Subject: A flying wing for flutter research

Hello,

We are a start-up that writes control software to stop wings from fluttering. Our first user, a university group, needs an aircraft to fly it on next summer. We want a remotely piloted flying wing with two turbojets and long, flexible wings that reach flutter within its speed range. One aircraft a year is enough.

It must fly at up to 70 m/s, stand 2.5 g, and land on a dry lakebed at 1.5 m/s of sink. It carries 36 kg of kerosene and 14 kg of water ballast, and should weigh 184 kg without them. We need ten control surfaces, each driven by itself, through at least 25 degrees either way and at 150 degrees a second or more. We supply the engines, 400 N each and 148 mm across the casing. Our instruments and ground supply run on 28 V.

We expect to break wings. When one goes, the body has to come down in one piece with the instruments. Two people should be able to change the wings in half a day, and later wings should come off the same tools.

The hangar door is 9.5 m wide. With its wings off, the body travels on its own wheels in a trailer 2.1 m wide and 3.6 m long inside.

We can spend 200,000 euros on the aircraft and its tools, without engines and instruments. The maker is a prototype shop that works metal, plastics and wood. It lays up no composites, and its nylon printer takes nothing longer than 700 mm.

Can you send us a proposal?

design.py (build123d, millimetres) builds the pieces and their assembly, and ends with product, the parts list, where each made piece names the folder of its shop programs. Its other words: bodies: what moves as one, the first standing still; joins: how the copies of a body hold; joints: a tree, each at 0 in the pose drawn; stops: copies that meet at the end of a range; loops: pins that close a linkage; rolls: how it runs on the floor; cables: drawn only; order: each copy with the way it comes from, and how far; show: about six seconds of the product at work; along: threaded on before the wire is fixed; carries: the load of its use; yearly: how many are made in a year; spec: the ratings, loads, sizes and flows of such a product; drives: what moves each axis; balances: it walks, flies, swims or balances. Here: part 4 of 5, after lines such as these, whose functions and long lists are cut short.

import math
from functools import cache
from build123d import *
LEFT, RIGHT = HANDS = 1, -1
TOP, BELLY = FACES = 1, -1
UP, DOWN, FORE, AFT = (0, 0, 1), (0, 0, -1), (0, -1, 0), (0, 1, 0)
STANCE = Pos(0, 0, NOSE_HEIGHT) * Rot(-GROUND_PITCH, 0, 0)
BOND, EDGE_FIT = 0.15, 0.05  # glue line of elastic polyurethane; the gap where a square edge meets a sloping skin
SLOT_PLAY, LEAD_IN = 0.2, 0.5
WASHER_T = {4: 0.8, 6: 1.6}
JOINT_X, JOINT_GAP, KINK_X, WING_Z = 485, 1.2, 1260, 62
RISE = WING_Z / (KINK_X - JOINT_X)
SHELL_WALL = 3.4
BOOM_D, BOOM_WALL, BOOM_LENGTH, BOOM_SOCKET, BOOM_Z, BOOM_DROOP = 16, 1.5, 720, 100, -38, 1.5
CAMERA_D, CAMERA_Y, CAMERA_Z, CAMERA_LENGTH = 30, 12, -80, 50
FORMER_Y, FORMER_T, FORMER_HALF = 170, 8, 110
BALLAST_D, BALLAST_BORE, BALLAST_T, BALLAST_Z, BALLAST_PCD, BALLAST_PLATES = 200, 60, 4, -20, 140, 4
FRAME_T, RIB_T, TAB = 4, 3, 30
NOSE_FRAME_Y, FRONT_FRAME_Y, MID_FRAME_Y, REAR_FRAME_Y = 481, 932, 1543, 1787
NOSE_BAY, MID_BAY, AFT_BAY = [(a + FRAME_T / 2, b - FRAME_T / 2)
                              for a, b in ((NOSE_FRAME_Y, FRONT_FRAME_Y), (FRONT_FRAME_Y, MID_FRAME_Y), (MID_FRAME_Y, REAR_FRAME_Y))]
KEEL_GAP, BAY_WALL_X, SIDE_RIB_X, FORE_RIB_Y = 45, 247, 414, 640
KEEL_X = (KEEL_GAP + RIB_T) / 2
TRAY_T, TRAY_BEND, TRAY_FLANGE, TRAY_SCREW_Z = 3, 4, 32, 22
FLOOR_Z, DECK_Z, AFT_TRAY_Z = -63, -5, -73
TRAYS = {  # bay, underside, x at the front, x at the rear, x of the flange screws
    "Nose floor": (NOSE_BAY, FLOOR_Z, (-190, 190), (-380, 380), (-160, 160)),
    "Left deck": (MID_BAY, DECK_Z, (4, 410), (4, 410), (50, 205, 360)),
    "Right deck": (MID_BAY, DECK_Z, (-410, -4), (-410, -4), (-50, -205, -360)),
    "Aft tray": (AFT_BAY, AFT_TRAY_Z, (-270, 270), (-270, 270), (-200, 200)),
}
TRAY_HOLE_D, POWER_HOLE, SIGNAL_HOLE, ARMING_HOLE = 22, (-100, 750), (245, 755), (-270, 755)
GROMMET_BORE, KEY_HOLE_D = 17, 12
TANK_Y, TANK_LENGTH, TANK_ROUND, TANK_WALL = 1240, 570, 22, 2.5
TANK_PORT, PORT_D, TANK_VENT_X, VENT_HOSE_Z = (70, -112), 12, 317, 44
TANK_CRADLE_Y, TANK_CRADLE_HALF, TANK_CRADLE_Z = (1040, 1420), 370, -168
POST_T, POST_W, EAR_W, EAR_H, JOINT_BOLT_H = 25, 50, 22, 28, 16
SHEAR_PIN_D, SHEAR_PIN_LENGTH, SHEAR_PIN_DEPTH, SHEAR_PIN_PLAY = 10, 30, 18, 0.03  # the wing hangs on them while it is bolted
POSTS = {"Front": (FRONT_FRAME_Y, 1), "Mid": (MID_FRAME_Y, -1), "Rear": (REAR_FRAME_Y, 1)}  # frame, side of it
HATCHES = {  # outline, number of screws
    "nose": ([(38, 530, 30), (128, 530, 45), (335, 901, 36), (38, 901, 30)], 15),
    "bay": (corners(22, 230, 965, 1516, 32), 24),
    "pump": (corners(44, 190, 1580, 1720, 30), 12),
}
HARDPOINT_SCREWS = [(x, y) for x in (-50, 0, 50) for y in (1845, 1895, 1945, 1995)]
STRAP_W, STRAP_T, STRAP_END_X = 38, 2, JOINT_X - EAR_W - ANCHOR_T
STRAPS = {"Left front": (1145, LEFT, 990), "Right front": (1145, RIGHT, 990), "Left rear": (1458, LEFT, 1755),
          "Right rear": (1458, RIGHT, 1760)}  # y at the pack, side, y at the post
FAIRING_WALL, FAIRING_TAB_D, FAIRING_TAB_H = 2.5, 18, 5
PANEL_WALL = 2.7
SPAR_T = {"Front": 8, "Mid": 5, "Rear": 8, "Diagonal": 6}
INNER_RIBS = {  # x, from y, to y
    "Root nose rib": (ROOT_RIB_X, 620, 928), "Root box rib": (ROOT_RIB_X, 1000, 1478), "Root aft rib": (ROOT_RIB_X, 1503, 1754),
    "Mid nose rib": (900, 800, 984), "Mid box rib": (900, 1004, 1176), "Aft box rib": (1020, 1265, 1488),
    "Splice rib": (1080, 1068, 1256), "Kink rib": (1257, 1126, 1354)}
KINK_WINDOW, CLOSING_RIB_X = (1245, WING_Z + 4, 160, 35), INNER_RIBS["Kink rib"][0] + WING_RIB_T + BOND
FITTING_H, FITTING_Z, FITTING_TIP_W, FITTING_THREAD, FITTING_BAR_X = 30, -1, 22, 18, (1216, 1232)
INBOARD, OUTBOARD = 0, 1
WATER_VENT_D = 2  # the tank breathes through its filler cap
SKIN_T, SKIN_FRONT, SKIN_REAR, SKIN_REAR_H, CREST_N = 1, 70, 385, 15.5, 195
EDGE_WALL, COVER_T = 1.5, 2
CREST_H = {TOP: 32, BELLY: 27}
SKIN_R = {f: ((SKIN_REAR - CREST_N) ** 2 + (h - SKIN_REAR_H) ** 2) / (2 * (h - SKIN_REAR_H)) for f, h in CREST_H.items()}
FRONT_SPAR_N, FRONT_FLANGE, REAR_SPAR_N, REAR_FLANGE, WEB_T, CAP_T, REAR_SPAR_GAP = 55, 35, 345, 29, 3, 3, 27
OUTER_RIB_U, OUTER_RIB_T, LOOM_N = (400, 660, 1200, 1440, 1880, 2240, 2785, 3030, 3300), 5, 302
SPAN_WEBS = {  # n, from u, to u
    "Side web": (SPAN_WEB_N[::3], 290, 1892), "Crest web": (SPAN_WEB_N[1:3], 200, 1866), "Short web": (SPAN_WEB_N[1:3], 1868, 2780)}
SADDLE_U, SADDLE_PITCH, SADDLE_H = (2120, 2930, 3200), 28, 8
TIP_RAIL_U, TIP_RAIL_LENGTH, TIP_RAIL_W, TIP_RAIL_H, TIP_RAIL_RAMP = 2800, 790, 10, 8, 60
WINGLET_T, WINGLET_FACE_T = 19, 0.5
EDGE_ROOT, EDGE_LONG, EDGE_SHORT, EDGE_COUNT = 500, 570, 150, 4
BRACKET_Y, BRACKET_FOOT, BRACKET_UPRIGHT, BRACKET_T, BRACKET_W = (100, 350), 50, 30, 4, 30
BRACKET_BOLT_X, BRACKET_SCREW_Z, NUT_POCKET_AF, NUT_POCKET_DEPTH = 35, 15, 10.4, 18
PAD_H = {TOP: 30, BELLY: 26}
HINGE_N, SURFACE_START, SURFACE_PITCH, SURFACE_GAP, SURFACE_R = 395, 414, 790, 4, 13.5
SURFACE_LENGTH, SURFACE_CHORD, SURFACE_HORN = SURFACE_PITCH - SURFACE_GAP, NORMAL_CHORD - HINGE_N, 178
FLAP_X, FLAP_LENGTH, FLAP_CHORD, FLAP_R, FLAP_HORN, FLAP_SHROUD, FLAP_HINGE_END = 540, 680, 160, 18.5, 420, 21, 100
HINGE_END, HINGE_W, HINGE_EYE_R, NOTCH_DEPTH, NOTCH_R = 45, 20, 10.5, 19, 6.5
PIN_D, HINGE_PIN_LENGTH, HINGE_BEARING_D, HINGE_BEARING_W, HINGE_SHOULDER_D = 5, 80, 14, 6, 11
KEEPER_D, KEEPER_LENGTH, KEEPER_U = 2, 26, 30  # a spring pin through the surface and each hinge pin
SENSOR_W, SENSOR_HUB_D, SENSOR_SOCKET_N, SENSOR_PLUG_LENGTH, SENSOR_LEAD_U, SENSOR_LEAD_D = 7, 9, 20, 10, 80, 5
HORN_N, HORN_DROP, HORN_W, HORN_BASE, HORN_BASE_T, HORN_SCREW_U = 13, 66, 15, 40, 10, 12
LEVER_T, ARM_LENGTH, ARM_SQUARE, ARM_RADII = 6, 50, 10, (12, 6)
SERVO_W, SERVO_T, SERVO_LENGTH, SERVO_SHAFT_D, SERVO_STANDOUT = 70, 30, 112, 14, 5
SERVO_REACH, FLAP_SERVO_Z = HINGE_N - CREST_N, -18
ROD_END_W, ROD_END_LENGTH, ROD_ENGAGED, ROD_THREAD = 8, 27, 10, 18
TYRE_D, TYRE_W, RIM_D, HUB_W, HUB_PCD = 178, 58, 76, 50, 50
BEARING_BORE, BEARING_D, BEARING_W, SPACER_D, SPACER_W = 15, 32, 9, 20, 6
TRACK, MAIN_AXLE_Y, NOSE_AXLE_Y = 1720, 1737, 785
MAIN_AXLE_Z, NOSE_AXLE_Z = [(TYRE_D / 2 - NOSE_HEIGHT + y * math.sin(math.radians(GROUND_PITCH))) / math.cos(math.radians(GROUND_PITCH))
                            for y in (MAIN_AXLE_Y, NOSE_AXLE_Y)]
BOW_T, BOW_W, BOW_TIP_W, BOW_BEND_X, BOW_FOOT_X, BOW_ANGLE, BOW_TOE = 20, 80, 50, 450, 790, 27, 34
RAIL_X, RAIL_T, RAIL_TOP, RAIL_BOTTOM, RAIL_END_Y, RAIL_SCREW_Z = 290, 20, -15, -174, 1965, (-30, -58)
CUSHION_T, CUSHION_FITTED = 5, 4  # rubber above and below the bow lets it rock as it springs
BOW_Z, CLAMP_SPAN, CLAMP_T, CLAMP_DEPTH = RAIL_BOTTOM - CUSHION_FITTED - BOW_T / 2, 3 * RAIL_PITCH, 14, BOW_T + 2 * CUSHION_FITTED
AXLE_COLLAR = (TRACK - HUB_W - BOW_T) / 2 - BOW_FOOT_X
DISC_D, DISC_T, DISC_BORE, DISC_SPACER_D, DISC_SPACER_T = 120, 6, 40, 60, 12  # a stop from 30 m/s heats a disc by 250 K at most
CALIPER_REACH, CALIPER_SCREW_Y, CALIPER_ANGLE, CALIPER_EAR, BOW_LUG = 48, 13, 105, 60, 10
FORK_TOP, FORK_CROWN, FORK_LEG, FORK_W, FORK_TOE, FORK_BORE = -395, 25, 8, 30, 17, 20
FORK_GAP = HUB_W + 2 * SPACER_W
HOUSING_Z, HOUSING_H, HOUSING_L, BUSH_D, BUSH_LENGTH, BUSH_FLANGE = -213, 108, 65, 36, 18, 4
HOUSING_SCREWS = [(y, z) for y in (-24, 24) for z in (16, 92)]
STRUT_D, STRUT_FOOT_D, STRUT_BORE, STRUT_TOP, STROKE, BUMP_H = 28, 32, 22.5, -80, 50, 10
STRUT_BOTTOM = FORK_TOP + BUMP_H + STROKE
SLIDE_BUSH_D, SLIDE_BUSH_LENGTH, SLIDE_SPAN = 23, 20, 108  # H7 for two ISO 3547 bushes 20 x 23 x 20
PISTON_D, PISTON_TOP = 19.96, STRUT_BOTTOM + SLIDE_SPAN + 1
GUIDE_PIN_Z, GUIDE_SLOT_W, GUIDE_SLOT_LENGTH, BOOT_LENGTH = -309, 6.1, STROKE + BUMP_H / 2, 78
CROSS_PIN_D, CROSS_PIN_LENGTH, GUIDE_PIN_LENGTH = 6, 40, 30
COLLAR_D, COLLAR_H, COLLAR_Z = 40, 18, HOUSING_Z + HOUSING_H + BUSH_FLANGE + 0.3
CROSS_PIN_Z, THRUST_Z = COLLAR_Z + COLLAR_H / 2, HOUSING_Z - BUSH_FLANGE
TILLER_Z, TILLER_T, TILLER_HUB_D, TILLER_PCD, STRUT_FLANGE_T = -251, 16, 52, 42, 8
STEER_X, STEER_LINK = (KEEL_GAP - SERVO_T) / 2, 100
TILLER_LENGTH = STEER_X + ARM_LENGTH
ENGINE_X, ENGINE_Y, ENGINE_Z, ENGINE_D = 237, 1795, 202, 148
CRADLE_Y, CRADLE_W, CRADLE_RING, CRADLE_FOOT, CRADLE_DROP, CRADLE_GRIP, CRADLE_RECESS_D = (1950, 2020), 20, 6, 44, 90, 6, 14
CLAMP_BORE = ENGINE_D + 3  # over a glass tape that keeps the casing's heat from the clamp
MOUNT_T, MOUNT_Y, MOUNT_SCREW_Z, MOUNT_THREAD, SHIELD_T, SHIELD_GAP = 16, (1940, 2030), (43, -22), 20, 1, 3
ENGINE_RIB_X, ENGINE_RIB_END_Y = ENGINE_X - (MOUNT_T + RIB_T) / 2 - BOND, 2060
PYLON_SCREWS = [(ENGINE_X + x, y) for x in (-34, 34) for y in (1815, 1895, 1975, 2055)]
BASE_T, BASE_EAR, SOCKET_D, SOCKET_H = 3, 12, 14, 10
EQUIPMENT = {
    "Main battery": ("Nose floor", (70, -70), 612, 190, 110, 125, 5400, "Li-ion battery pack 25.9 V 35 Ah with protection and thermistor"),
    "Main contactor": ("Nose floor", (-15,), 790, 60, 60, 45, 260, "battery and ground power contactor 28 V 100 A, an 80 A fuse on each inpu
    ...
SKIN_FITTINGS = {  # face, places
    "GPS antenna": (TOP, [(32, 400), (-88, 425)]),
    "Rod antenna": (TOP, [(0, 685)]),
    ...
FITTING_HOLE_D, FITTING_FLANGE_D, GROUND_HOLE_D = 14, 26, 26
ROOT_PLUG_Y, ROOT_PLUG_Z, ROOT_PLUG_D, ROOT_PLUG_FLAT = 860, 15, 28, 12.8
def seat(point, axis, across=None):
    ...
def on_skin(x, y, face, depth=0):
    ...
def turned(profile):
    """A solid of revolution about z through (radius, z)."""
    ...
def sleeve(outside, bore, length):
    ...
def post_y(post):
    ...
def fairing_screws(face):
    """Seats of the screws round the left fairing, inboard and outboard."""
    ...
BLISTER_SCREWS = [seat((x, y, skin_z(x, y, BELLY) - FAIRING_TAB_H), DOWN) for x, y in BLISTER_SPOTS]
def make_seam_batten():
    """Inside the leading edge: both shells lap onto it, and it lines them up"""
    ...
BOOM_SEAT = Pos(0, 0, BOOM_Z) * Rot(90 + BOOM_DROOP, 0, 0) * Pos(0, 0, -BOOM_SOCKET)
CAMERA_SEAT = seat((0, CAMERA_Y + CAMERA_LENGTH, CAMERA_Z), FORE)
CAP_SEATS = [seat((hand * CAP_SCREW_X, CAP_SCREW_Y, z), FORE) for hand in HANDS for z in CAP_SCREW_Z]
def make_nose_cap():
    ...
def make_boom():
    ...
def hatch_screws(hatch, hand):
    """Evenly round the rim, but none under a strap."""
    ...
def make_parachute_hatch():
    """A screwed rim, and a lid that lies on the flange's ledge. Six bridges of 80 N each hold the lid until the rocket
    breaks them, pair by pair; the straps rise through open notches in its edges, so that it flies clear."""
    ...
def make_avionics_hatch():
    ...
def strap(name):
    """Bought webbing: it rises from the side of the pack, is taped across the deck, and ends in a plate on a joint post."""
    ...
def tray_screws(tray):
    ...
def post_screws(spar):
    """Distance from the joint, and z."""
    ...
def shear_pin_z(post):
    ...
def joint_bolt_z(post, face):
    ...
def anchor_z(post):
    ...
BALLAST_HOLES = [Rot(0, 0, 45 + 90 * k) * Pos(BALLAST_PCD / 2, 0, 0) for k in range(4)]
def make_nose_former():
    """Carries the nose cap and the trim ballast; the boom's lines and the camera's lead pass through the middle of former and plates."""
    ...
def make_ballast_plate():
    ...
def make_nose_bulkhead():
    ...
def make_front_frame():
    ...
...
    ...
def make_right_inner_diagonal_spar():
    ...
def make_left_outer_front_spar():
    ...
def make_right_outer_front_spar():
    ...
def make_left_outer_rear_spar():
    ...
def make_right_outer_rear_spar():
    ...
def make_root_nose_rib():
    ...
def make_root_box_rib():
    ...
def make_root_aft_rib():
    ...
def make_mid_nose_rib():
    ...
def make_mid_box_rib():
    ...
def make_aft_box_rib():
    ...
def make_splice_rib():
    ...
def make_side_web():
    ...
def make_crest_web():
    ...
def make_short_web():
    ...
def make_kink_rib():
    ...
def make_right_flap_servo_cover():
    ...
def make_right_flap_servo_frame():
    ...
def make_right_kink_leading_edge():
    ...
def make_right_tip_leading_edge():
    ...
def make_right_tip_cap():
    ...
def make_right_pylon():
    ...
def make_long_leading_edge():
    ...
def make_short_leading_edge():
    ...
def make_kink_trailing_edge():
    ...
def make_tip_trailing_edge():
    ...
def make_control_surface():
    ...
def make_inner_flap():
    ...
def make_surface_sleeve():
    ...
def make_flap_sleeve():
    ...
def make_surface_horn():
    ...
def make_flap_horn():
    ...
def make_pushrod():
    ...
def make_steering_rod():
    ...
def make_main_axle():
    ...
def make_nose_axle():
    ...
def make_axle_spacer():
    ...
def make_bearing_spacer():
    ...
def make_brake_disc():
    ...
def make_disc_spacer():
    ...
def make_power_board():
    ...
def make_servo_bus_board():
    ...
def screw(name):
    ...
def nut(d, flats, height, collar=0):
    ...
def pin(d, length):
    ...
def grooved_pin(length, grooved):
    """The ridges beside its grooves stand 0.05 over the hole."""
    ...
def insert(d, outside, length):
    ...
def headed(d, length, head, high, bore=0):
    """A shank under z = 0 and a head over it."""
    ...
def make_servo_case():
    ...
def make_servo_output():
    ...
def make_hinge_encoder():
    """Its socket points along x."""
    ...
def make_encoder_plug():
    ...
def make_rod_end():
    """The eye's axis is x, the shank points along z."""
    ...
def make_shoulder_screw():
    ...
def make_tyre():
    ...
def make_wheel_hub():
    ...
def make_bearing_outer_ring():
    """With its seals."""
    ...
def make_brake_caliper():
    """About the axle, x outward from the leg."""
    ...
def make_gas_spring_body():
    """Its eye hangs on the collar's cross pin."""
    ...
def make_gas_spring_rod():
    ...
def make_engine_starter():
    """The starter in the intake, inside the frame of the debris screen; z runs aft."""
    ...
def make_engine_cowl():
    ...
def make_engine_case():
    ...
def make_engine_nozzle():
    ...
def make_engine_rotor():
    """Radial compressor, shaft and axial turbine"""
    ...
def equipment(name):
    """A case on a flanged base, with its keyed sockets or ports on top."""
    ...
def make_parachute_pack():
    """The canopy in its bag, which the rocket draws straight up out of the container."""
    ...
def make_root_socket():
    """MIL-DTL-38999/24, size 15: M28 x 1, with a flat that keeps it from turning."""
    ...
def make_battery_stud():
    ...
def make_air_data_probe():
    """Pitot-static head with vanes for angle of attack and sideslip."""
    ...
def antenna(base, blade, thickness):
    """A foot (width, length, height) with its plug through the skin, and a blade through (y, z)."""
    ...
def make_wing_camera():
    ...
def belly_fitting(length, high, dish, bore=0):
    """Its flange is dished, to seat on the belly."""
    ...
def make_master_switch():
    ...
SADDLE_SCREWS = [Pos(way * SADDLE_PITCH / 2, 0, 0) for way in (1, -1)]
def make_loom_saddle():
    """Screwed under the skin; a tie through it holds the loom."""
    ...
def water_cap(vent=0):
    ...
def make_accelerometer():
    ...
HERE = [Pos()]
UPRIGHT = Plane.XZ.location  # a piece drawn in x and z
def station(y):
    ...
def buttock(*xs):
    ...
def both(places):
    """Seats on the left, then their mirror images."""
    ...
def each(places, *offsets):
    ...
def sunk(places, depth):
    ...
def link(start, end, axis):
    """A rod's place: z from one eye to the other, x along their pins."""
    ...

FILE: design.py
class Control:
    """One surface with its servo and linkage; number 0 is the inner flap."""

    def __init__(self, hand, number):
        self.hand, self.number = hand, number
        self.name = f"{'left' if hand == LEFT else 'right'} {f'surface {number}' if number else 'flap'}"
        root = wing_frame(hand) * Pos(hand * SURFACE_U[number - 1], HINGE_N, 0) if number else flap_frame(hand)
        horn_u, servo_z = (SURFACE_HORN, 0) if number else (FLAP_HORN, FLAP_SERVO_Z)
        self.surface = root * flip(hand)
        ends = (HINGE_END, SURFACE_LENGTH - HINGE_END) if number else (FLAP_HINGE_END, FLAP_LENGTH - FLAP_HINGE_END)
        self.hinges = [root * Pos(hand * u, 0, 0) for u in ends] if number else flap_hinges(hand)
        self.pins = sunk([root * seat((hand * u, 0, 0), (hand * way, 0, 0), UP) for u, way in zip(ends, (-1, 1))], HINGE_PIN_LENGTH / 2)
        self.encoder = self.hinges[1] * seat((-hand * HINGE_W / 2, 0, 0), (-hand, 0, 0), FORE)
        self.spar_face = SURFACE_HINGE_REACH + WEB_T if number else FLAP_HINGE_REACH + SPAR_T["Rear"]
        self.base = root * Pos(hand * horn_u, 0, 0)
        self.hub = self.base * Pos(0, -SERVO_REACH, servo_z)
        self.servo = self.hub * servo_seat(hand)
        beside = hand * (LEVER_T + ROD_END_W) / 2
        self.eyes = [self.hub * seat((beside, 0, -ARM_LENGTH), (hand, 0, 0)), self.base * seat((beside, HORN_N, -HORN_DROP), (hand, 0, 0))]


CONTROLS = [Control(hand, number) for hand in HANDS for number in range(5)]
SURFACES, FLAPS = [c for c in CONTROLS if c.number], [c for c in CONTROLS if not c.number]
NOSE_LEG = Pos(0, NOSE_AXLE_Y, 0)
STEER_EYES = [seat((TILLER_LENGTH, NOSE_AXLE_Y + y, TILLER_Z - ROD_END_W / 2), DOWN) for y in (STEER_LINK, 0)]
SERVOS = [c.servo for c in CONTROLS] + [STEER_SERVO]
EYES = [c.eyes for c in CONTROLS] + [STEER_EYES]
ROD_ENDS = [link(a, b, a.z_axis.direction) for pair in EYES for a, b in (pair, pair[::-1])]
WINGS, TIPS = [wing_frame(hand) for hand in HANDS], [tip_frame(hand) for hand in HANDS]
TEE = Pos(0, HORN_N, 0) * UPRIGHT
HINGES, FLAP_HINGES = ([h for c in controls for h in c.hinges] for controls in (CONTROLS, FLAPS))
HORN_SEATS = {kind: [c.base * Pos(u, HORN_N, radius) for c in controls for u in (HORN_SCREW_U, -HORN_SCREW_U)]
              for kind, controls, radius in (("Surface", SURFACES, SURFACE_R), ("Flap", FLAPS, FLAP_R))}
FITTINGS = [wing_frame(hand) * Pos(0, 0, FITTING_Z) * flip(hand) for hand in HANDS]
BRACKETS = [tip_frame(hand) * seat((0, y, face * (PAD_H[face] + BRACKET_T)), (0, -hand * face, 0), (-hand, 0, 0)) for hand in HANDS
            for y in BRACKET_Y for face in FACES]
WINGLETS = [tip_frame(hand) * Plane.YZ.offset(hand * WINGLET_T / 2).location for hand in HANDS]
LEG_FACES = [Pos(hand * (BOW_FOOT_X + BOW_T / 2), MAIN_AXLE_Y, MAIN_AXLE_Z) * Rot(0, 0, 90 - 90 * hand) for hand in HANDS]
MAIN_AXLES, CALIPERS = each(LEG_FACES, Rot(0, 90, 0)), [face * Rot(hand * CALIPER_ANGLE, 0, 0) for face, hand in zip(LEG_FACES, HANDS)]
WHEELS = sunk(MAIN_AXLES, -AXLE_COLLAR - HUB_W / 2) + [NOSE_LEG * Pos(0, 0, NOSE_AXLE_Z) * Rot(0, 90, 0)]
WHEEL_BEARINGS = each(WHEELS, Pos(0, 0, -HUB_W / 2), Pos(0, 0, HUB_W / 2 - BEARING_W))
ENGINES = [seat((hand * ENGINE_X, ENGINE_Y, ENGINE_Z), AFT) for hand in HANDS]
CRADLES = [Pos(hand * ENGINE_X, y, ENGINE_Z) * UPRIGHT for hand in HANDS for y in CRADLE_Y]
TANKS = [Pos(0, TANK_Y, 0) * Rot(0, 0, 90 - 90 * hand) for hand in HANDS]
WATER_TANKS = [Pos(0, 0, WATER_WINDOW[1]) * flip(hand) for hand in HANDS]
BALLAST = station(FORMER_Y) * Pos(0, BALLAST_Z, FORMER_T / 2)
HATCH_SCREWS = [s for hatch in HATCHES for hand in HANDS for s in hatch_screws(hatch, hand)]
DECK_SCREWS = [on_skin(*p, TOP) for p in HARDPOINT_SCREWS]
PYLON_SEATS = both([on_skin(*p, TOP) for p in PYLON_SCREWS])
SERVO_BAYS = [c.hub * Rot(0, 0, 90 - 90 * c.hand) for c in SURFACES]
FAIRING_SEATS = both([s for face in FACES for s in fairing_screws(face)]) + BLISTER_SCREWS
ROOT_SOCKETS = [seat((hand * (SIDE_RIB_X + RIB_T / 2), ROOT_PLUG_Y, ROOT_PLUG_Z), (hand, 0, 0), AFT) for hand in HANDS]
TIP_SENSOR_U = 3400
SADDLES = [wing_frame(hand) * seat((hand * u, *skin_arc(LOOM_N, TOP, 0)), (0, LOOM_N - CREST_N, SKIN_R[TOP]), (1, 0, 0))
           for hand in HANDS for u in SADDLE_U]


def rivet_nuts(on_body):
    return [seat((s.position.X, s.position.Y, s.position.Z - s.z_axis.direction.Z * (FAIRING_TAB_H + 1.2)), s.z_axis.direction)
            for s in FAIRING_SEATS if (abs(s.position.X) < JOINT_X) == on_body]


PLACES = {
    "Lower shell": HERE, "Upper shell": HERE, "Nose cap": HERE, "Hardpoint": HERE, "Parachute hatch": HERE, "Avionics hatch": HERE,
    "Steering cover": HERE,
    **{name: HERE for name in TRAYS},
    **{f"{name} strap": HERE for name in STRAPS},
    **{f"{side} {name}": HERE for side in ("Left", "Right") for name in (
        "nose hatch", "pump hatch", "nose flange", "bay flange", "pump flange", "fuel panel", "oval panel", "tail panel", "pylon",
        "pylon doubler",
        "upper fairing nose", "upper fairing tail", "lower fairing nose", "lower fairing tail",
        "inner front spar", "inner mid spar", "inner rear spar", "inner diagonal spar", "flap servo cover", "flap servo frame")},
    "Boom": [BOOM_SEAT], "Air data probe": [BOOM_SEAT * Pos(0, 0, BOOM_LENGTH)], "Pilot camera": [CAMERA_SEAT],
    "Nose bulkhead": [station(NOSE_FRAME_Y)], "Front frame": [station(FRONT_FRAME_Y)], "Mid frame": [station(MID_FRAME_Y)],
    "Rear frame": [station(REAR_FRAME_Y)],
    "Nose former": [station(FORMER_Y)], "Ballast plate": [BALLAST * Pos(0, 0, k * BALLAST_T) for k in range(BALLAST_PLATES)],
    "Ballast screw, thread lock": each([BALLAST * Pos(0, 0, BALLAST_PLATES * BALLAST_T)], *BALLAST_HOLES),
    "Nose cap screw": CAP_SEATS,
    "Nose keel": buttock(KEEL_X, -KEEL_X), "Centre keel": buttock(0), "Bay wall": buttock(BAY_WALL_X, -BAY_WALL_X),
    "Engine rib": buttock(ENGINE_RIB_X, -ENGINE_RIB_X), "Engine mount": each(buttock(ENGINE_X, -ENGINE_X), Pos(MOUNT_ROOT_Y, 0, 0)),
    "Mount screw, thread lock": both([seat((ENGINE_X, AFT_BAY[1], z), FORE) for z in MOUNT_SCREW_Z]),
    "Heat shield": [Pos(hand * ENGINE_X, 0, MOUNT_TOP + SHIELD_T / 2) for hand in HANDS],
    **{name: buttock(SIDE_RIB_X, -SIDE_RIB_X) for name in ("Fore rib", "Side rib", "Aft rib")},
    "Tray screw, thread lock": [s for name in TRAYS for s in tray_screws(name)],
    **{f"{post} {part} post": [seat((hand * JOINT_X, post_y(post), 0), (0, -hand * way, 0), (hand * way, 0, 0)) for hand in HANDS]
       for post in POSTS for part, way in (("body", -1), ("wing", 1))},
    "Frame screw, thread lock": both([seat((JOINT_X - x, y - side * FRAME_T / 2, z), (0, -side, 0)) for post, (y, side) in POSTS.items()
                                      for x, z in post_screws(post)]),
    "Spar screw, thread lock": both([seat((JOINT_X + x, spar_corner(post).Y - SPAR_T[post] / 2, z), FORE) for post in POSTS
                                     for x, z in post_screws(post)]),
    "Diagonal root screw, thread lock": both([seat((JOINT_X + x, spar_corner("Diagonal").Y + SPAR_T["Diagonal"] / 2, z), AFT)
                                              for x, z in post_screws("Diagonal")]),
    "Shear pin": both([seat((JOINT_X - SHEAR_PIN_DEPTH + 1, post_y(post), shear_pin_z(post)), (1, 0, 0)) for post in POSTS]),
    "Wing bolt": both([seat((JOINT_X + EAR_W, post_y(post), joint_bolt_z(post, face)), (1, 0, 0)) for post in POSTS for face in FACES]),
    "Bridle screw": both([seat((STRAP_END_X - 0.2, post_y(post), anchor_z(post)), (-1, 0, 0)) for post in ("Front", "Rear")]),
    "Seam batten": [flip(hand) for hand in HANDS],
    "Fuel tank": TANKS, "Tank vent": each(TANKS, TANK_VENT),
    "Tank fitting": [tank * port for tank, hand in zip(TANKS, HANDS) for port in TANK_PORTS[::hand]],  # rear, then front
    "Frame grommet": both([seat((TANK_VENT_X, MID_FRAME_Y + FRAME_T / 2, VENT_HOSE_Z), AFT)]),
    "Tray grommet": [Pos(*spot, TRAYS[name][1] + TRAY_T) for name, spots in CABLE_HOLES.items() for spot in spots],
    **{f"{end} tank cradle": [station(y)] for end, y in zip(("Front", "Rear"), TANK_CRADLE_Y)},
    **{name: equipment_places(name) for name in EQUIPMENT},
    "Parachute pack": sunk(equipment_places("Parachute container"), -BASE_T), "Battery stud": BATTERY_STUDS,
    "Equipment screw, thread lock": [place * Pos(x, y, BASE_T) for name in EQUIPMENT for place in equipment_places(name)
                                     for x, y in equipment_holes(name)],
    **{name: [Pos(x, y, FLOOR_Z + STANDOFF_H)] for name, (x, y, _, _) in BOARDS.items()},
    "Standoff": STANDOFFS, "Board screw, thread lock": sunk(STANDOFFS, -STANDOFF_H - BOARD_T),
    "Root socket": ROOT_SOCKETS, "Root plug": sunk(ROOT_SOCKETS, -3), "Socket nut": each(ROOT_SOCKETS, seat((0, 0, -RIB_T), DOWN)),
    "Body accelerometer": [seat((0, NOSE_FRAME_Y - FRAME_T / 2, -20), FORE), seat((0, REAR_FRAME_Y + FRAME_T / 2, 0), AFT)],
    **{name: [on_skin(x, y, face) * Pos(0, 0, EDGE_FIT / 2) for x, y in spots] for name, (face, spots) in SKIN_FITTINGS.items()},
    "Hatch screw": HATCH_SCREWS, "Hardpoint screw": DECK_SCREWS, "Pylon screw": sunk(PYLON_SEATS, -4),
    "Hatch insert": sunk(HATCH_SCREWS, SHELL_WALL + 0.3), "Hardpoint insert": sunk(DECK_SCREWS, SHELL_WALL + 0.3),
    "Pylon insert": sunk(PYLON_SEATS, SHELL_WALL + 0.3),
    "Fairing screw": FAIRING_SEATS, "Body rivet nut": rivet_nuts(True), "Wing rivet nut": rivet_nuts(False),

    **{name: ENGINES for name in ("Engine case", "Engine cowl", "Engine starter", "Engine nozzle", "Engine rotor")},
    "Engine tape": sunk(CRADLES, CRADLE_W / 2), "Engine cradle": CRADLES, "Engine band": CRADLES,
    "Band screw, thread lock": each(CRADLES, *BAND_SCREWS),
    "Cradle screw": each(CRADLES, *CRADLE_SCREWS),

    **{f"{side} inner {face} skin": [seat((hand * JOINT_X, 0, 0), (-hand * RISE, 0, 1), (1, 0, hand * RISE))]
       for side, hand in zip(("Left", "Right"), HANDS) for face in ("upper", "lower")},
    **{name: buttock(x, -x) for name, (x, _, _) in INNER_RIBS.items()},
    "Kink fitting": FITTINGS,
    **{f"{name} splice screw, thread lock": each(FITTINGS, *splice_screws("Front", leg), *splice_screws("Rear", leg))
       for name, leg in (("Inner", INBOARD), ("Outer", OUTBOARD))},
    "Diagonal splice screw, thread lock": each(FITTINGS, *splice_screws("Diagonal", INBOARD)),
    "Closing rib": buttock(CLOSING_RIB_X, -CLOSING_RIB_X),
    **{name: [wing_frame(hand) * seat((0, n, 0), (0, -hand, 0), (hand, 0, 0)) for hand in HANDS for n in places]
       for name, (places, _, _) in SPAN_WEBS.items()},
    "Skin screw": both(RIB_ROW + SPAR_ROW), "Small skin screw": both(DIAGONAL_ROW),
    "Loom saddle": sunk(SADDLES, SKIN_T + EDGE_FIT), "Saddle screw": each(SADDLES, *SADDLE_SCREWS),
    "Tip rail": [wing_frame(hand) * seat((hand * TIP_RAIL_U, CREST_N, CREST_H[TOP] + EDGE_FIT + TIP_RAIL_H / 2), UP, (hand, 0, 0))
                 for hand in HANDS],
    **{f"{side} {name}": [wing] for side, wing in zip(("Left", "Right"), WINGS)
       for name in ("outer upper skin", "outer lower skin", "outer front spar", "outer rear spar", "kink leading edge")},
    "Left tip leading edge": [WINGS[0] * Pos(EDGE_TIP_U, 0, 0)], "Right tip leading edge": [WINGS[1] * Pos(-EDGE_TIP_U, 0, 0)],
    "Long leading edge": [wing_frame(hand) * Pos(hand * (EDGE_ROOT + (k + 0.5) * EDGE_LONG), 0, 0) for hand in HANDS
                          for k in range(EDGE_COUNT)],
    "Short leading edge": [wing_frame(hand) * Pos(hand * (EDGE_TIP_U - EDGE_SHORT / 2), 0, 0) for hand in HANDS],
    **{name: [wing_frame(hand) * flip(hand) for hand in HANDS] for name in ("Kink trailing edge", "Tip trailing edge")},
    "Outer rib": [wing_frame(hand) * Plane.YZ.offset(hand * u).location for hand in HANDS for u in OUTER_RIB_U],
    "Water tank": WATER_TANKS,
    **{name: [neck for neck in each(WATER_TANKS, *WATER_NECKS) if face * neck.z_axis.direction.Z > 0]
       for name, face in (("Water filler cap", TOP), ("Water cap", BELLY))},
    "Tip accelerometer": [wing_frame(hand) * seat((hand * TIP_SENSOR_U, n, 1), way, (1, 0, 0)) for hand in HANDS
                          for n, way in ((FRONT_SPAR_N + WEB_T, AFT), (REAR_SPAR_N, FORE))],
    "Left tip cap": TIPS[:1], "Right tip cap": TIPS[1:],
    "Winglet core": WINGLETS, "Winglet face": each(WINGLETS, *[Pos(0, 0, side * (CORE_T + WINGLET_FACE_T) / 2) for side in (1, -1)]),
    "Winglet foam": WINGLETS, "Winglet nose foam": WINGLETS, "Winglet bracket": BRACKETS,
    "Bracket bolt": each(BRACKETS[::2], seat((BRACKET_BOLT_X, 0, 0), FORE)),
    "Bracket nut": each(BRACKETS[1::2], seat((BRACKET_BOLT_X, 0, 0), FORE)),
    "Winglet washer": each(BRACKETS, seat((-WINGLET_T, BRACKET_SCREW_Z, 0), (-1, 0, 0))),
    "Winglet screw": each(BRACKETS, seat((-WINGLET_T - WASHER_T[6], BRACKET_SCREW_Z, 0), (-1, 0, 0))),
    "Winglet nut": each(BRACKETS, seat((BRACKET_T, BRACKET_SCREW_Z, 0), (1, 0, 0), UP)),

    "Control surface": [c.surface for c in SURFACES], "Inner flap": [c.surface for c in FLAPS],
    "Hinge bracket": each(HINGES, HINGE_BRACKET), "Hinge screw": hinge_screws(HINGES),
    "Hinge shoe": each(FLAP_HINGES, HINGE_BRACKET), "Shoe screw, thread lock": shoe_screws(FLAP_HINGES, FLAP_HINGE_REACH + SPAR_T["Rear"]),
    "Hinge bearing": sunk(each(HINGES, HINGE_BRACKET), HINGE_BEARING_W / 2),
    "Hinge pin": [p for c in CONTROLS for p in c.pins],
    "Pin keeper": sunk([p * KEEPER_SEAT for c in CONTROLS for p in c.pins], KEEPER_LENGTH / 2),
    "Hinge encoder": [c.encoder for c in CONTROLS], "Encoder hub": [c.encoder * Pos(0, 0, 1) for c in CONTROLS],
    "Encoder plug": [c.encoder * seat((SENSOR_SOCKET_N, 0, SENSOR_W / 2), (1, 0, 0), UP) for c in CONTROLS],
    "Spar grommet": [c.hinges[1] * seat((-c.hand * SENSOR_LEAD_U, -c.spar_face, 0), FORE) for c in CONTROLS],
    "Surface horn": [c.base * TEE for c in SURFACES], "Flap horn": [c.base * TEE for c in FLAPS],
    "Surface sleeve": sunk(HORN_SEATS["Surface"], 2 * SURFACE_R), "Flap sleeve": sunk(HORN_SEATS["Flap"], 2 * FLAP_R),
    **{f"{kind} horn washer": seats for kind, seats in HORN_SEATS.items()},
    **{f"{kind} horn screw, thread lock": sunk(seats, -WASHER_T[4]) for kind, seats in HORN_SEATS.items()},

    "Servo case": SERVOS, "Servo output": SERVOS, "Servo arm": sunk(SERVOS, -SERVO_STANDOUT),
    "Arm washer": sunk(SERVOS, -SERVO_STANDOUT - LEVER_T), "Arm screw, thread lock": sunk(SERVOS, -SERVO_STANDOUT - LEVER_T - 1),
    "Pinch screw, thread lock": each(sunk(SERVOS, -SERVO_STANDOUT), PINCH_SCREW),
    "Servo screw, thread lock": [c.servo * s for c in SURFACES for s in servo_screws(SERVO_GRIP)],
    "Flap servo screw, thread lock": [c.servo * s for c in FLAPS for s in servo_screws(FLAP_SERVO_GRIP)],
    "Steering servo screw, thread lock": [STEER_SERVO * s for s in servo_screws(RIB_T)],
    "Servo cover": SERVO_BAYS, "Servo frame": SERVO_BAYS,
    "Cover screw": each(SERVO_BAYS, *SERVO_COVER_SCREWS), "Cover insert": sunk(each(SERVO_BAYS, *SERVO_COVER_SCREWS), COVER_T + 0.3),
    "Flap cover screw": both(FLAP_COVER_SCREWS), "Flap cover insert": sunk(both(FLAP_COVER_SCREWS), PANEL_WALL + 0.3),
    "Rod end": ROD_ENDS, "Rod nut": sunk(ROD_ENDS, -ROD_END_LENGTH), "Pushrod": ROD_ENDS[:-2:2], "Steering rod": ROD_ENDS[-2:-1],
    "Shoulder screw": sunk([eye for pair in EYES for eye in pair], -ROD_END_W / 2),

    "Gear rail": buttock(RAIL_X, -RAIL_X),
    "Rail screw, thread lock": both([seat((RAIL_X, y + way * FRAME_T, z), (0, way, 0)) for y, way in zip(AFT_BAY, (-1, 1))
                                     for z in RAIL_SCREW_Z]),
    "Main gear bow": [Pos(0, MAIN_AXLE_Y, 0)],
    "Gear clamp": each(buttock(RAIL_X, -RAIL_X), Pos(MAIN_AXLE_Y, RAIL_BOTTOM, 0)),
    "Clamp screw": both([seat((RAIL_X, MAIN_AXLE_Y + way * CLAMP_SPAN / 2, RAIL_BOTTOM - CLAMP_DEPTH - CLAMP_T), DOWN) for way in (1, -1)]),
    "Gear cushion": [Pos(hand * RAIL_X, MAIN_AXLE_Y, BOW_Z + face * (BOW_T + CUSHION_FITTED) / 2) for face in FACES for hand in HANDS],
    "Main axle": MAIN_AXLES, "Leg nut": each(MAIN_AXLES, seat((0, 0, -BOW_T), DOWN)),
    "Nose axle": sunk(WHEELS[2:], FORK_GAP / 2 + FORK_LEG),
    "Axle nut": sunk(WHEELS[:2], -FORK_GAP / 2) + sunk(WHEELS[2:], -FORK_GAP / 2 - FORK_LEG),
    "Axle spacer": sunk(WHEELS, -HUB_W / 2) + sunk(WHEELS[2:], FORK_GAP / 2),
    "Tyre": WHEELS, "Wheel hub": WHEELS, "Bearing spacer": sunk(WHEELS, HUB_W / 2 - BEARING_W),
    "Wheel bearing inner": WHEEL_BEARINGS, "Wheel bearing outer": WHEEL_BEARINGS,
    "Disc spacer": sunk(WHEELS[:2], HUB_W / 2 + DISC_SPACER_T), "Brake disc": sunk(WHEELS[:2], HUB_W / 2 + DISC_SPACER_T + DISC_T),
    "Disc screw, thread lock": each(each(WHEELS[:2], *HUB_SCREWS), seat((0, 0, -HUB_W / 2 - DISC_SPACER_T - DISC_T), DOWN)),
    "Brake caliper": CALIPERS, "Caliper screw": each(CALIPERS, *CALIPER_SCREWS),
    "Strut housing": [NOSE_LEG * Pos(0, 0, HOUSING_Z)],
    "Housing screw, thread lock": both([seat((KEEL_GAP / 2 + RIB_T, NOSE_AXLE_Y + y, HOUSING_Z + z), (1, 0, 0))
                                        for y, z in HOUSING_SCREWS]),
    "Strut bush": [NOSE_LEG * seat((0, 0, z), way) for z, way in ((HOUSING_Z, DOWN), (HOUSING_Z + HOUSING_H, UP))],
    "Nose strut": [NOSE_LEG], "Strut collar": [NOSE_LEG * Pos(0, 0, COLLAR_Z)],
    "Slide bush": [NOSE_LEG * seat((0, 0, STRUT_BOTTOM + z), DOWN) for z in (SLIDE_SPAN, SLIDE_BUSH_LENGTH + LEAD_IN)],
    "Strut boot": [NOSE_LEG * Pos(0, 0, TILLER_Z - BOOT_LENGTH)], "Bump ring": [NOSE_LEG * Pos(0, 0, FORK_TOP)],
    "Tiller": [NOSE_LEG * Pos(0, 0, TILLER_Z + TILLER_T / 2) * Rot(0, 0, 90)],
    "Tiller screw, thread lock": each([NOSE_LEG], *TILLER_SCREWS),
    "Cross pin": [NOSE_LEG * seat((-CROSS_PIN_LENGTH / 2, 0, CROSS_PIN_Z), SIDEWAYS)],
    "Guide pin": sunk([NOSE_LEG * seat((0, 0, z), way) for z, way in ((GUIDE_PIN_Z, SIDEWAYS), (FORK_TOP - FORK_CROWN / 2, FORE))],
                      GUIDE_PIN_LENGTH / 2),
    "Nose piston": [NOSE_LEG * Pos(0, 0, FORK_TOP - FORK_CROWN)], "Nose fork": [NOSE_LEG * Pos(0, 0, NOSE_AXLE_Z) * UPRIGHT],
    **{name: [NOSE_LEG * Pos(0, 0, PISTON_TOP)] for name in ("Gas spring body", "Gas spring rod")},
}

SCREWS = {
    "Tray screw, thread lock": "ISO7380 M4x8", "Frame screw, thread lock": "ISO4762 M8x25", "Spar screw, thread lock": "ISO4762 M8x25",
    "Wing bolt": "ISO4762 M12x40", "Bridle screw": "ISO4762 M8x16", "Equipment screw, thread lock": "ISO4762 M3x6",
    "Board screw, thread lock": "ISO4762 M3x8", "Hatch screw": "ISO7380 M4x10", "Hardpoint screw": "ISO7380 M4x10",
    "Pylon screw": "ISO7380 M4x16", "Fairing screw": "ISO7380 M4x16",
    "Band screw, thread lock": "ISO4762 M5x12", "Cradle screw": "ISO4762 M8x20", "Inner splice screw, thread lock": "ISO4762 M8x20",
    "Outer splice screw, thread lock": "ISO4762 M8x16", "Skin screw": "ISO7380 M4x10",
    "Small skin screw": "ISO7380 M3x10", "Saddle screw": "ISO7380 M3x8",
    "Diagonal splice screw, thread lock": "ISO4762 M8x20", "Diagonal root screw, thread lock": "ISO4762 M8x20",
    "Bracket bolt": "ISO4762 M6x75", "Winglet screw": "ISO7380 M6x35", "Hinge screw": "ISO7380 M4x10",
    "Shoe screw, thread lock": "ISO7380 M4x16",
    "Surface horn screw, thread lock": "ISO7380 M4x35", "Flap horn screw, thread lock": "ISO7380 M4x45",
    "Arm screw, thread lock": "ISO7380 M4x10", "Servo screw, thread lock": "ISO7380 M4x16",
    "Flap servo screw, thread lock": "ISO7380 M4x10", "Pinch screw, thread lock": "ISO4762 M3x16",
    "Steering servo screw, thread lock": "ISO7380 M4x10", "Cover screw": "ISO7380 M4x8", "Flap cover screw": "ISO7380 M4x10",
    "Rail screw, thread lock": "ISO4762 M8x25", "Clamp screw": "ISO4762 M8x55",
    "Tiller screw, thread lock": "ISO4762 M4x25", "Mount screw, thread lock": "ISO4762 M8x20",
    "Disc screw, thread lock": "ISO7380 M4x30", "Caliper screw": "ISO4762 M5x30", "Housing screw, thread lock": "ISO4762 M6x14",
    "Ballast screw, thread lock": "ISO4762 M5x25", "Nose cap screw": "ISO4762 M5x30",
}


def placed(name, piece=None):
    piece = piece or screw(SCREWS[name])
    return [STANCE * place * piece for place in PLACES[name]]


if __name__ == "__main__":
    assembly = Compound(children=[
        *placed("Lower shell", make_lower_shell()),  # Lower shell
        *placed("Upper shell", make_upper_shell()),  # Upper shell
        *placed("Seam batten", make_seam_batten()),  # Seam batten
        *placed("Nose cap", make_nose_cap()),  # Nose cap
        *placed("Nose cap screw"),  # Nose cap screw
        *placed("Hardpoint", make_hardpoint()),  # Hardpoint
        *placed("Parachute hatch", make_parachute_hatch()),  # Parachute hatch
        *placed("Avionics hatch", make_avionics_hatch()),  # Avionics hatch
        *placed("Nose floor", make_nose_floor()),  # Nose floor
        *placed("Left deck", make_left_deck()),  # Left deck
        *placed("Right deck", make_right_deck()),  # Right deck
        *placed("Aft tray", make_aft_tray()),  # Aft tray
        *placed("Left front strap", strap("Left front")),  # Left front strap
        *placed("Right front strap", strap("Right front")),  # Right front strap
        *placed("Left rear strap", strap("Left rear")),  # Left rear strap
        *placed("Right rear strap", strap("Right rear")),  # Right rear strap
        *placed("Left nose hatch", make_left_nose_hatch()),  # Left nose hatch
        *placed("Left pump hatch", make_left_pump_hatch()),  # Left pump hatch
        *placed("Left nose flange", make_left_nose_flange()),  # Left nose flange
        *placed("Left bay flange", make_left_bay_flange()),  # Left bay flange
        *placed("Left pump flange", make_left_pump_flange()),  # Left pump flange
        *placed("Left fuel panel", make_left_fuel_panel()),  # Left fuel panel
        *placed("Left oval panel", make_left_oval_panel()),  # Left oval panel
        *placed("Left tail panel", make_left_tail_panel()),  # Left tail panel
        *placed("Left pylon", make_left_pylon()),  # Left pylon
        *placed("Left pylon doubler", make_left_pylon_doubler()),  # Left pylon doubler
        *placed("Left upper fairing nose", make_left_upper_fairing_nose()),  # Left upper fairing nose
        *placed("Left upper fairing tail", make_left_upper_fairing_tail()),  # Left upper fairing tail
        *placed("Left lower fairing nose", make_left_lower_fairing_nose()),  # Left lower fairing nose
        *placed("Left lower fairing tail", make_left_lower_fairing_tail()),  # Left lower fairing tail
        *placed("Left inner front spar", make_left_inner_front_spar()),  # Left inner front spar
        *placed("Left inner mid spar", make_left_inner_mid_spar()),  # Left inner mid spar
        *placed("Left inner rear spar", make_left_inner_rear_spar()),  # Left inner rear spar
        *placed("Left inner diagonal spar", make_left_inner_diagonal_spar()),  # Left inner diagonal spar
        *placed("Left flap servo cover", make_left_flap_servo_cover()),  # Left flap servo cover
        *placed("Left flap servo frame", make_left_flap_servo_frame()),  # Left flap servo frame
        *placed("Right nose hatch", make_right_nose_hatch()),  # Right nose hatch
        *placed("Right pump hatch", make_right_pump_hatch()),  # Right pump hatch
        *placed("Right nose flange", make_right_nose_flange()),  # Right nose flange
        *placed("Right bay flange", make_right_bay_flange()),  # Right bay flange
        *placed("Right pump flange", make_right_pump_flange()),  # Right pump flange
        *placed("Right fuel panel", make_right_fuel_panel()),  # Right fuel panel
        *placed("Right oval panel", make_right_oval_panel()),  # Right oval panel
        *placed("Right tail panel", make_right_tail_panel()),  # Right tail panel
        *placed("Right pylon", make_right_pylon()),  # Right pylon
        *placed("Right pylon doubler", make_right_pylon_doubler()),  # Right pylon doubler
        *placed("Right upper fairing nose", make_right_upper_fairing_nose()),  # Right upper fairing nose
        *placed("Right upper fairing tail", make_right_upper_fairing_tail()),  # Right upper fairing tail
        *placed("Right lower fairing nose", make_right_lower_fairing_nose()),  # Right lower fairing nose
        *placed("Right lower fairing tail", make_right_lower_fairing_tail()),  # Right lower fairing tail
        *placed("Right inner front spar", make_right_inner_front_spar()),  # Right inner front spar
        *placed("Right inner mid spar", make_right_inner_mid_spar()),  # Right inner mid spar
        *placed("Right inner rear spar", make_right_inner_rear_spar()),  # Right inner rear spar
        *placed("Right inner diagonal spar", make_right_inner_diagonal_spar()),  # Right inner diagonal spar
        *placed("Right flap servo cover", make_right_flap_servo_cover()),  # Right flap servo cover
        *placed("Right flap servo frame", make_right_flap_servo_frame()),  # Right flap servo frame
        *placed("Boom", make_boom()),  # Boom
        *placed("Air data probe", make_air_data_probe()),  # Air data probe
        *placed("Pilot camera", turned([(0, 0), (CAMERA_D / 2, 0), (CAMERA_D / 2, CAMERA_LENGTH + 6, 8), (0, CAMERA_LENGTH + 6)])),  # Pilot camera
        *placed("Nose former", make_nose_former()),  # Nose former
        *placed("Ballast plate", make_ballast_plate()),  # Ballast plate
        *placed("Ballast screw, thread lock"),  # Ballast screw, thread lock
        *placed("Nose bulkhead", make_nose_bulkhead()),  # Nose bulkhead
        *placed("Front frame", make_front_frame()),  # Front frame
        *placed("Mid frame", make_mid_frame()),  # Mid frame
        *placed("Rear frame", make_rear_frame()),  # Rear frame
        *placed("Nose keel", make_nose_keel()),  # Nose keel
        *placed("Centre keel", make_centre_keel()),  # Centre keel
        *placed("Bay wall", make_bay_wall()),  # Bay wall
        *placed("Engine rib", make_engine_rib()),  # Engine rib
        *placed("Engine mount", make_engine_mount()),  # Engine mount
        *placed("Mount screw, thread lock"),  # Mount screw, thread lock
        *placed("Heat shield", make_heat_shield()),  # Heat shield
        *placed("Fore rib", make_fore_rib()),  # Fore rib
        *placed("Side rib", make_side_rib()),  # Side rib
        *placed("Aft rib", make_aft_rib()),  # Aft rib
        *placed("Tray screw, thread lock"),  # Tray screw, thread lock
        *placed("Front body post", make_front_body_post()),  # Front body post
        *placed("Front wing post", make_front_wing_post()),  # Front wing post
        *placed("Mid body post", make_mid_body_post()),  # Mid body post
        *placed("Mid wing post", make_mid_wing_post()),  # Mid wing post
        *placed("Rear body post", make_rear_body_post()),  # Rear body post
        *placed("Rear wing post", make_rear_wing_post()),  # Rear wing post
        *placed("Frame screw, thread lock"),  # Frame screw, thread lock
        *placed("Spar screw, thread lock"),  # Spar screw, thread lock
        *placed("Diagonal root screw, thread lock"),  # Diagonal root screw, thread lock
        *placed("Shear pin", pin(SHEAR_PIN_D, SHEAR_PIN_LENGTH)),  # Shear pin
        *placed("Wing bolt"),  # Wing bolt
        *placed("Bridle screw"),  # Bridle screw
        *placed("Fuel tank", make_fuel_tank()),  # Fuel tank
        *placed("Tank vent", headed(PORT_D - 0.1, 8, 20, 12)),  # Tank vent
        *placed("Tank fitting", headed(PORT_D - 0.1, 8, 24, 12, 5)),  # Tank fitting
        *placed("Frame grommet", headed(TRAY_HOLE_D - 0.1, 5, 26, 2, GROMMET_BORE)),  # Frame grommet
        *placed("Tray grommet", headed(TRAY_HOLE_D - 0.1, 5, 26, 2, GROMMET_BORE)),  # Tray grommet
        *placed("Front tank cradle", make_front_tank_cradle()),  # Front tank cradle
        *placed("Rear tank cradle", make_rear_tank_cradle()),  # Rear tank cradle
        *placed("Main battery", equipment("Main battery")),  # Main battery
        *placed("Main contactor", equipment("Main contactor")),  # Main contactor
        *placed("Termination receiver", equipment("Termination receiver")),  # Termination receiver
        *placed("Termination battery", equipment("Termination battery")),  # Termination battery
        *placed("Command receiver", equipment("Command receiver")),  # Command receiver
        *placed("Air data unit", equipment("Air data unit")),  # Air data unit
        *placed("Flight computer", equipment("Flight computer")),  # Flight computer
        *placed("Inertial unit", equipment("Inertial unit")),  # Inertial unit
        *placed("Data recorder", equipment("Data recorder")),  # Data recorder
        *placed("Strain interrogator", equipment("Strain interrogator")),  # Strain interrogator
        *placed("Telemetry transmitter", equipment("Telemetry transmitter")),  # Telemetry transmitter
        *placed("Video transmitter", equipment("Video transmitter")),  # Video transmitter
        *placed("Parachute container", equipment("Parachute container")),  # Parachute container
        *placed("Parachute pack", make_parachute_pack()),  # Parachute pack
        *placed("Parachute rocket", equipment("Parachute rocket")),  # Parachute rocket
        *placed("Engine battery", equipment("Engine battery")),  # Engine battery
        *placed("Engine controller", equipment("Engine controller")),  # Engine controller
        *placed("Engine relay", equipment("Engine relay")),  # Engine relay
        *placed("Fuel pump", equipment("Fuel pump")),  # Fuel pump
        *placed("Fuel valve", equipment("Fuel valve")),  # Fuel valve
        *placed("Header tank", equipment("Header tank")),  # Header tank
        *placed("Equipment screw, thread lock"),  # Equipment screw, thread lock
        *placed("Battery stud", make_battery_stud()),  # Battery stud
        *placed("Power board", make_power_board()),  # Power board
        *placed("Servo bus board", make_servo_bus_board()),  # Servo bus board
        *placed("Standoff", sleeve(STANDOFF_D, 3, STANDOFF_H)),  # Standoff
        *placed("Board screw, thread lock"),  # Board screw, thread lock
        *placed("Root socket", make_root_socket()),  # Root socket
        *placed("Socket nut", nut(ROOT_PLUG_D, 34, 4)),  # Socket nut
        *placed("Root plug", turned([(0, 0), (15, 0), (15, 22), (8, 36), (0, 36)])),  # Root plug
        *placed("Body accelerometer", make_accelerometer()),  # Body accelerometer
        *placed("GPS antenna", antenna((56, 80, 14), None, 0)),  # GPS antenna
        *placed("Rod antenna", antenna((24, 50, 4), [(-14, 1), (2, 1), (62, 68, 3), (50, 70, 3)], 7)),  # Rod antenna
        *placed("Link antenna", antenna((26, 130, 4), [(-60, 1), (60, 1), (55, 14, 5), (-10, 20, 40)], 18)),  # Link antenna
        *placed("Tail antenna", antenna((70, 110, 20), None, 0)),  # Tail antenna
        *placed("Blade antenna", antenna((24, 76, 3), [(-34, 1), (32, 1), (32, 82, 12), (-8, 82, 12)], 8)),  # Blade antenna
        *placed("Video antenna", antenna((24, 116, 3), [(-54, 1), (54, 1), (54, 18, 6), (-30, 22, 10)], 8)),  # Video antenna
        *placed("Wing camera", make_wing_camera()),  # Wing camera
        *placed("Ground power socket", headed(GROUND_HOLE_D - 3, 24, 36, 6)),  # Ground power socket
        *placed("Master switch", make_master_switch()),  # Master switch
        *placed("Arming switch", make_master_switch()),  # Arming switch
        *placed("Fuel coupling", belly_fitting(24, 2, 0.15, 5)),  # Fuel coupling
        *placed("Fuel vent", belly_fitting(14, 2, 0.03, 5)),  # Fuel vent
        *placed("Hatch screw"),  # Hatch screw
        *placed("Hardpoint screw"),  # Hardpoint screw
        *placed("Pylon screw"),  # Pylon screw
        *placed("Hatch insert", insert(4, 5, 6)),  # Hatch insert
        *placed("Hardpoint insert", insert(4, 5, 6)),  # Hardpoint insert
        *placed("Pylon insert", insert(4, 5, 6)),  # Pylon insert
        *placed("Fairing screw"),  # Fairing screw
        *placed("Body rivet nut", insert(4, 6, 10)),  # Body rivet nut
        *placed("Wing rivet nut", insert(4, 6, 10)),  # Wing rivet nut
        *placed("Engine case", make_engine_case()),  # Engine case
        *placed("Engine cowl", make_engine_cowl()),  # Engine cowl
        *placed("Engine starter", make_engine_starter()),  # Engine starter
        *placed("Engine nozzle", make_engine_nozzle()),  # Engine nozzle
        *placed("Engine rotor", make_engine_rotor()),  # Engine rotor
        *placed("Engine tape", sleeve(CLAMP_BORE, ENGINE_D, CRADLE_W)),  # Engine tape
        *placed("Engine cradle", make_engine_cradle()),  # Engine cradle
        *placed("Engine band", make_engine_band()),  # Engine band
        *placed("Band screw, thread lock"),  # Band screw, thread lock
        *placed("Cradle screw"),  # Cradle screw
        *placed("Left inner upper skin", make_left_inner_upper_skin()),  # Left inner upper skin
        *placed("Left inner lower skin", make_left_inner_lower_skin()),  # Left inner lower skin
        *placed("Right inner upper skin", make_right_inner_upper_skin()),  # Right inner upper skin
        *placed("Right inner lower skin", make_right_inner_lower_skin()),  # Right inner lower skin
        *placed("Root nose rib", make_root_nose_rib()),  # Root nose rib
        *placed("Root box rib", make_root_box_rib()),  # Root box rib
        *placed("Root aft rib", make_root_aft_rib()),  # Root aft rib
        *placed("Mid nose rib", make_mid_nose_rib()),  # Mid nose rib
        *placed("Mid box rib", make_mid_box_rib()),  # Mid box rib
        *placed("Aft box rib", make_aft_box_rib()),  # Aft box rib
        *placed("Splice rib", make_splice_rib()),  # Splice rib
        *placed("Kink rib", make_kink_rib()),  # Kink rib
        *placed("Closing rib", make_closing_rib()),  # Closing rib
        *placed("Kink fitting", make_kink_fitting()),  # Kink fitting
        *placed("Inner splice screw, thread lock"),  # Inner splice screw, thread lock
        *placed("Outer splice screw, thread lock"),  # Outer splice screw, thread lock
        *placed("Diagonal splice screw, thread lock"),  # Diagonal splice screw, thread lock
        *placed("Skin screw"),  # Skin screw
        *placed("Small skin screw"),  # Small skin screw
        *placed("Loom saddle", make_loom_saddle()),  # Loom saddle
        *placed("Saddle screw"),  # Saddle screw
        *placed("Tip rail", make_tip_rail()),  # Tip rail
        *placed("Left outer upper skin", make_left_outer_upper_skin()),  # Left outer upper skin
        *placed("Left outer lower skin", make_left_outer_lower_skin()),  # Left outer lower skin
        *placed("Left outer front spar", make_left_outer_front_spar()),  # Left outer front spar
        *placed("Left outer rear spar", make_left_outer_rear_spar()),  # Left outer rear spar
        *placed("Left kink leading edge", make_left_kink_leading_edge()),  # Left kink leading edge
        *placed("Right outer upper skin", make_right_outer_upper_skin()),  # Right outer upper skin
        *placed("Right outer lower skin", make_right_outer_lower_skin()),  # Right outer lower skin
        *placed("Right outer front spar", make_right_outer_front_spar()),  # Right outer front spar
        *placed("Right outer rear spar", make_right_outer_rear_spar()),  # Right outer rear spar
        *placed("Right kink leading edge", make_right_kink_leading_edge()),  # Right kink leading edge
        *placed("Left tip leading edge", make_left_tip_leading_edge()),  # Left tip leading edge
        *placed("Right tip leading edge", make_right_tip_leading_edge()),  # Right tip leading edge
        *placed("Long leading edge", make_long_leading_edge()),  # Long leading edge
        *placed("Short leading edge", make_short_leading_edge()),  # Short leading edge
        *placed("Kink trailing edge", make_kink_trailing_edge()),  # Kink trailing edge
        *placed("Tip trailing edge", make_tip_trailing_edge()),  # Tip trailing edge
        *placed("Outer rib", make_outer_rib()),  # Outer rib
        *placed("Side web", make_side_web()),  # Side web
        *placed("Crest web", make_crest_web()),  # Crest web
        *placed("Short web", make_short_web()),  # Short web
        *placed("Water tank", make_water_tank()),  # Water tank
        *placed("Water cap", water_cap()),  # Water cap
        *placed("Water filler cap", water_cap(WATER_VENT_D)),  # Water filler cap
        *placed("Tip accelerometer", make_accelerometer()),  # Tip accelerometer
        *placed("Left tip cap", make_left_tip_cap()),  # Left tip cap
        *placed("Right tip cap", make_right_tip_cap()),  # Right tip cap
        *placed("Winglet core", make_winglet_core()),  # Winglet core
        *placed("Winglet foam", make_winglet_foam()),  # Winglet foam
        *placed("Winglet nose foam", make_winglet_nose_foam()),  # Winglet nose foam
        *placed("Winglet face", make_winglet_face()),  # Winglet face
        *placed("Winglet bracket", make_winglet_bracket()),  # Winglet bracket
        *placed("Bracket bolt"),  # Bracket bolt
        *placed("Bracket nut", nut(6, 10, 5.2, 1.8)),  # Bracket nut
        *placed("Winglet washer", sleeve(18, 6.4, WASHER_T[6])),  # Winglet washer
        *placed("Winglet screw"),  # Winglet screw
        *placed("Winglet nut", nut(6, 10, 5.2, 1.8)),  # Winglet nut
        *placed("Control surface", make_control_surface()),  # Control surface
        *placed("Inner flap", make_inner_flap()),  # Inner flap
        *placed("Hinge bracket", make_hinge_bracket()),  # Hinge bracket
        *placed("Hinge screw"),  # Hinge screw
        *placed("Hinge shoe", make_hinge_shoe()),  # Hinge shoe
        *placed("Shoe screw, thread lock"),  # Shoe screw, thread lock
        *placed("Hinge bearing", sleeve(HINGE_BEARING_D, PIN_D + 0.04, HINGE_BEARING_W)),  # Hinge bearing
        *placed("Hinge pin", make_hinge_pin()),  # Hinge pin
        *placed("Pin keeper", pin(KEEPER_D + 0.04, KEEPER_LENGTH)),  # Pin keeper
        *placed("Hinge encoder", make_hinge_encoder()),  # Hinge encoder
        *placed("Encoder hub", sleeve(SENSOR_HUB_D, PIN_D - 0.04, SENSOR_W - 1)),  # Encoder hub
        *placed("Encoder plug", make_encoder_plug()),  # Encoder plug
        *placed("Spar grommet", headed(SENSOR_LEAD_D - 0.1, 9, 7, 1.5, 3)),  # Spar grommet
        *placed("Surface horn", make_surface_horn()),  # Surface horn
        *placed("Flap horn", make_flap_horn()),  # Flap horn
        *placed("Surface sleeve", make_surface_sleeve()),  # Surface sleeve
        *placed("Flap sleeve", make_flap_sleeve()),  # Flap sleeve
        *placed("Surface horn washer", sleeve(9, 4.3, WASHER_T[4])),  # Surface horn washer
        *placed("Flap horn washer", sleeve(9, 4.3, WASHER_T[4])),  # Flap horn washer
        *placed("Surface horn screw, thread lock"),  # Surface horn screw, thread lock
        *placed("Flap horn screw, thread lock"),  # Flap horn screw, thread lock
        *placed("Servo case", make_servo_case()),  # Servo case
        *placed("Servo output", make_servo_output()),  # Servo output
        *placed("Servo arm", make_servo_arm()),  # Servo arm
        *placed("Arm washer", sleeve(15, 4.3, 1)),  # Arm washer
        *placed("Arm screw, thread lock"),  # Arm screw, thread lock
        *placed("Pinch screw, thread lock"),  # Pinch screw, thread lock
        *placed("Servo screw, thread lock"),  # Servo screw, thread lock
        *placed("Flap servo screw, thread lock"),  # Flap servo screw, thread lock
        *placed("Steering servo screw, thread lock"),  # Steering servo screw, thread lock
        *placed("Servo cover", make_servo_cover()),  # Servo cover
        *placed("Servo frame", make_servo_frame()),  # Servo frame
        *placed("Cover screw"),  # Cover screw
        *placed("Cover insert", insert(4, 5, 6)),  # Cover insert
        *placed("Flap cover screw"),  # Flap cover screw
        *placed("Flap cover insert", insert(4, 5, 6)),  # Flap cover insert
        *placed("Rod end", make_rod_end()),  # Rod end
        *placed("Rod nut", nut(5, 8, 2.7)),  # Rod nut
        *placed("Pushrod", make_pushrod()),  # Pushrod
        *placed("Steering rod", make_steering_rod()),  # Steering rod
        *placed("Shoulder screw", make_shoulder_screw()),  # Shoulder screw
        *placed("Gear rail", make_gear_rail()),  # Gear rail
        *placed("Rail screw, thread lock"),  # Rail screw, thread lock
        *placed("Main gear bow", make_main_gear_bow()),  # Main gear bow
        *placed("Gear clamp", make_gear_clamp()),  # Gear clamp
        *placed("Clamp screw"),  # Clamp screw
        *placed("Gear cushion", make_gear_cushion()),  # Gear cushion
        *placed("Main axle", make_main_axle()),  # Main axle
        *placed("Leg nut", nut(12, 18, 10.8, 3.6)),  # Leg nut
        *placed("Nose axle", make_nose_axle()),  # Nose axle
        *placed("Axle nut", nut(12, 18, 10.8, 3.6)),  # Axle nut
        *placed("Axle spacer", make_axle_spacer()),  # Axle spacer
        *placed("Tyre", make_tyre()),  # Tyre
        *placed("Wheel hub", make_wheel_hub()),  # Wheel hub
        *placed("Bearing spacer", make_bearing_spacer()),  # Bearing spacer
        *placed("Wheel bearing inner", sleeve(20.4, BEARING_BORE, BEARING_W)),  # Wheel bearing inner
        *placed("Wheel bearing outer", make_bearing_outer_ring()),  # Wheel bearing outer
        *placed("Disc spacer", make_disc_spacer()),  # Disc spacer
        *placed("Brake disc", make_brake_disc()),  # Brake disc
        *placed("Disc screw, thread lock"),  # Disc screw, thread lock
        *placed("Brake caliper", make_brake_caliper()),  # Brake caliper
        *placed("Caliper screw"),  # Caliper screw
        *placed("Strut housing", make_strut_housing()),  # Strut housing
        *placed("Housing screw, thread lock"),  # Housing screw, thread lock
        *placed("Strut bush", headed(BUSH_D, BUSH_LENGTH, 44, BUSH_FLANGE, STRUT_D + 0.02)),  # Strut bush
        *placed("Nose strut", make_nose_strut()),  # Nose strut
        *placed("Strut collar", make_strut_collar()),  # Strut collar

        *placed("Tiller", make_tiller()),  # Tiller
        *placed("Tiller screw, thread lock"),  # Tiller screw, thread lock
        *placed("Slide bush", sleeve(SLIDE_BUSH_D, 20.04, SLIDE_BUSH_LENGTH)),  # Slide bush
        *placed("Strut boot", sleeve(STRUT_FOOT_D + 2, STRUT_FOOT_D, BOOT_LENGTH)),  # Strut boot
        *placed("Bump ring", sleeve(STRUT_FOOT_D, 20.2, BUMP_H)),  # Bump ring
        *placed("Cross pin", grooved_pin(CROSS_PIN_LENGTH, CROSS_PIN_LENGTH - 4)),  # Cross pin
        *placed("Guide pin", grooved_pin(GUIDE_PIN_LENGTH, GUIDE_PIN_LENGTH / 3)),  # Guide pin
        *placed("Nose piston", make_nose_piston()),  # Nose piston
        *placed("Steering cover", make_steering_cover()),  # Steering cover
        *placed("Nose fork", make_nose_fork()),  # Nose fork
        *placed("Gas spring body", make_gas_spring_body()),  # Gas spring body
        *placed("Gas spring rod", make_gas_spring_rod()),  # Gas spring rod
    ])

# ---------------------------------------------------------------- the product

WHITE, ORANGE, BLACK, ALLOY = "#f2f2ee paint", "#b8381c paint", "black paint", "aluminium"
SIDE = {LEFT: "Left", RIGHT: "Right"}


def pairs(*names):
    return [f"{side} {name}" for name in names for side in SIDE.values()]


MADE = [  # material, finish, pieces
    ("PC", WHITE, ["Upper shell", "Lower shell", *pairs("inner upper skin", "inner lower skin")]),
    ("aluminium 7075-T6", WHITE, pairs("outer upper skin", "outer lower skin")),
    ("phenolic laminate", "#b9a86a plastic",
     ["Outer rib", "Root nose rib", "Root box rib", "Mid nose rib", "Mid box rib", "Aft box rib", "Splice rib", "Closing rib", *SPAN_WEBS,
      "Seam batten", "Front tank cradle", "Rear tank cradle"]),
    ("phenolic laminate", ORANGE, ["Winglet face"]),
    ("plywood", ORANGE, ["Winglet core"]),
    ("PA12", WHITE, ["Nose cap", "Avionics hatch", "Servo cover", "Long leading edge", "Short leading edge", "Kink trailing edge",
                     "Tip trailing edge",
                     *pairs("nose hatch", "pump hatch", "fuel panel", "oval panel", "tail panel", "upper fairing nose",
                            "upper fairing tail", "flap servo cover",
                            "kink leading edge", "tip leading edge", "tip cap")]),
    ("PA12", "#20242c paint", ["Parachute hatch", "Steering cover", *pairs("pylon", "lower fairing nose", "lower fairing tail")]),
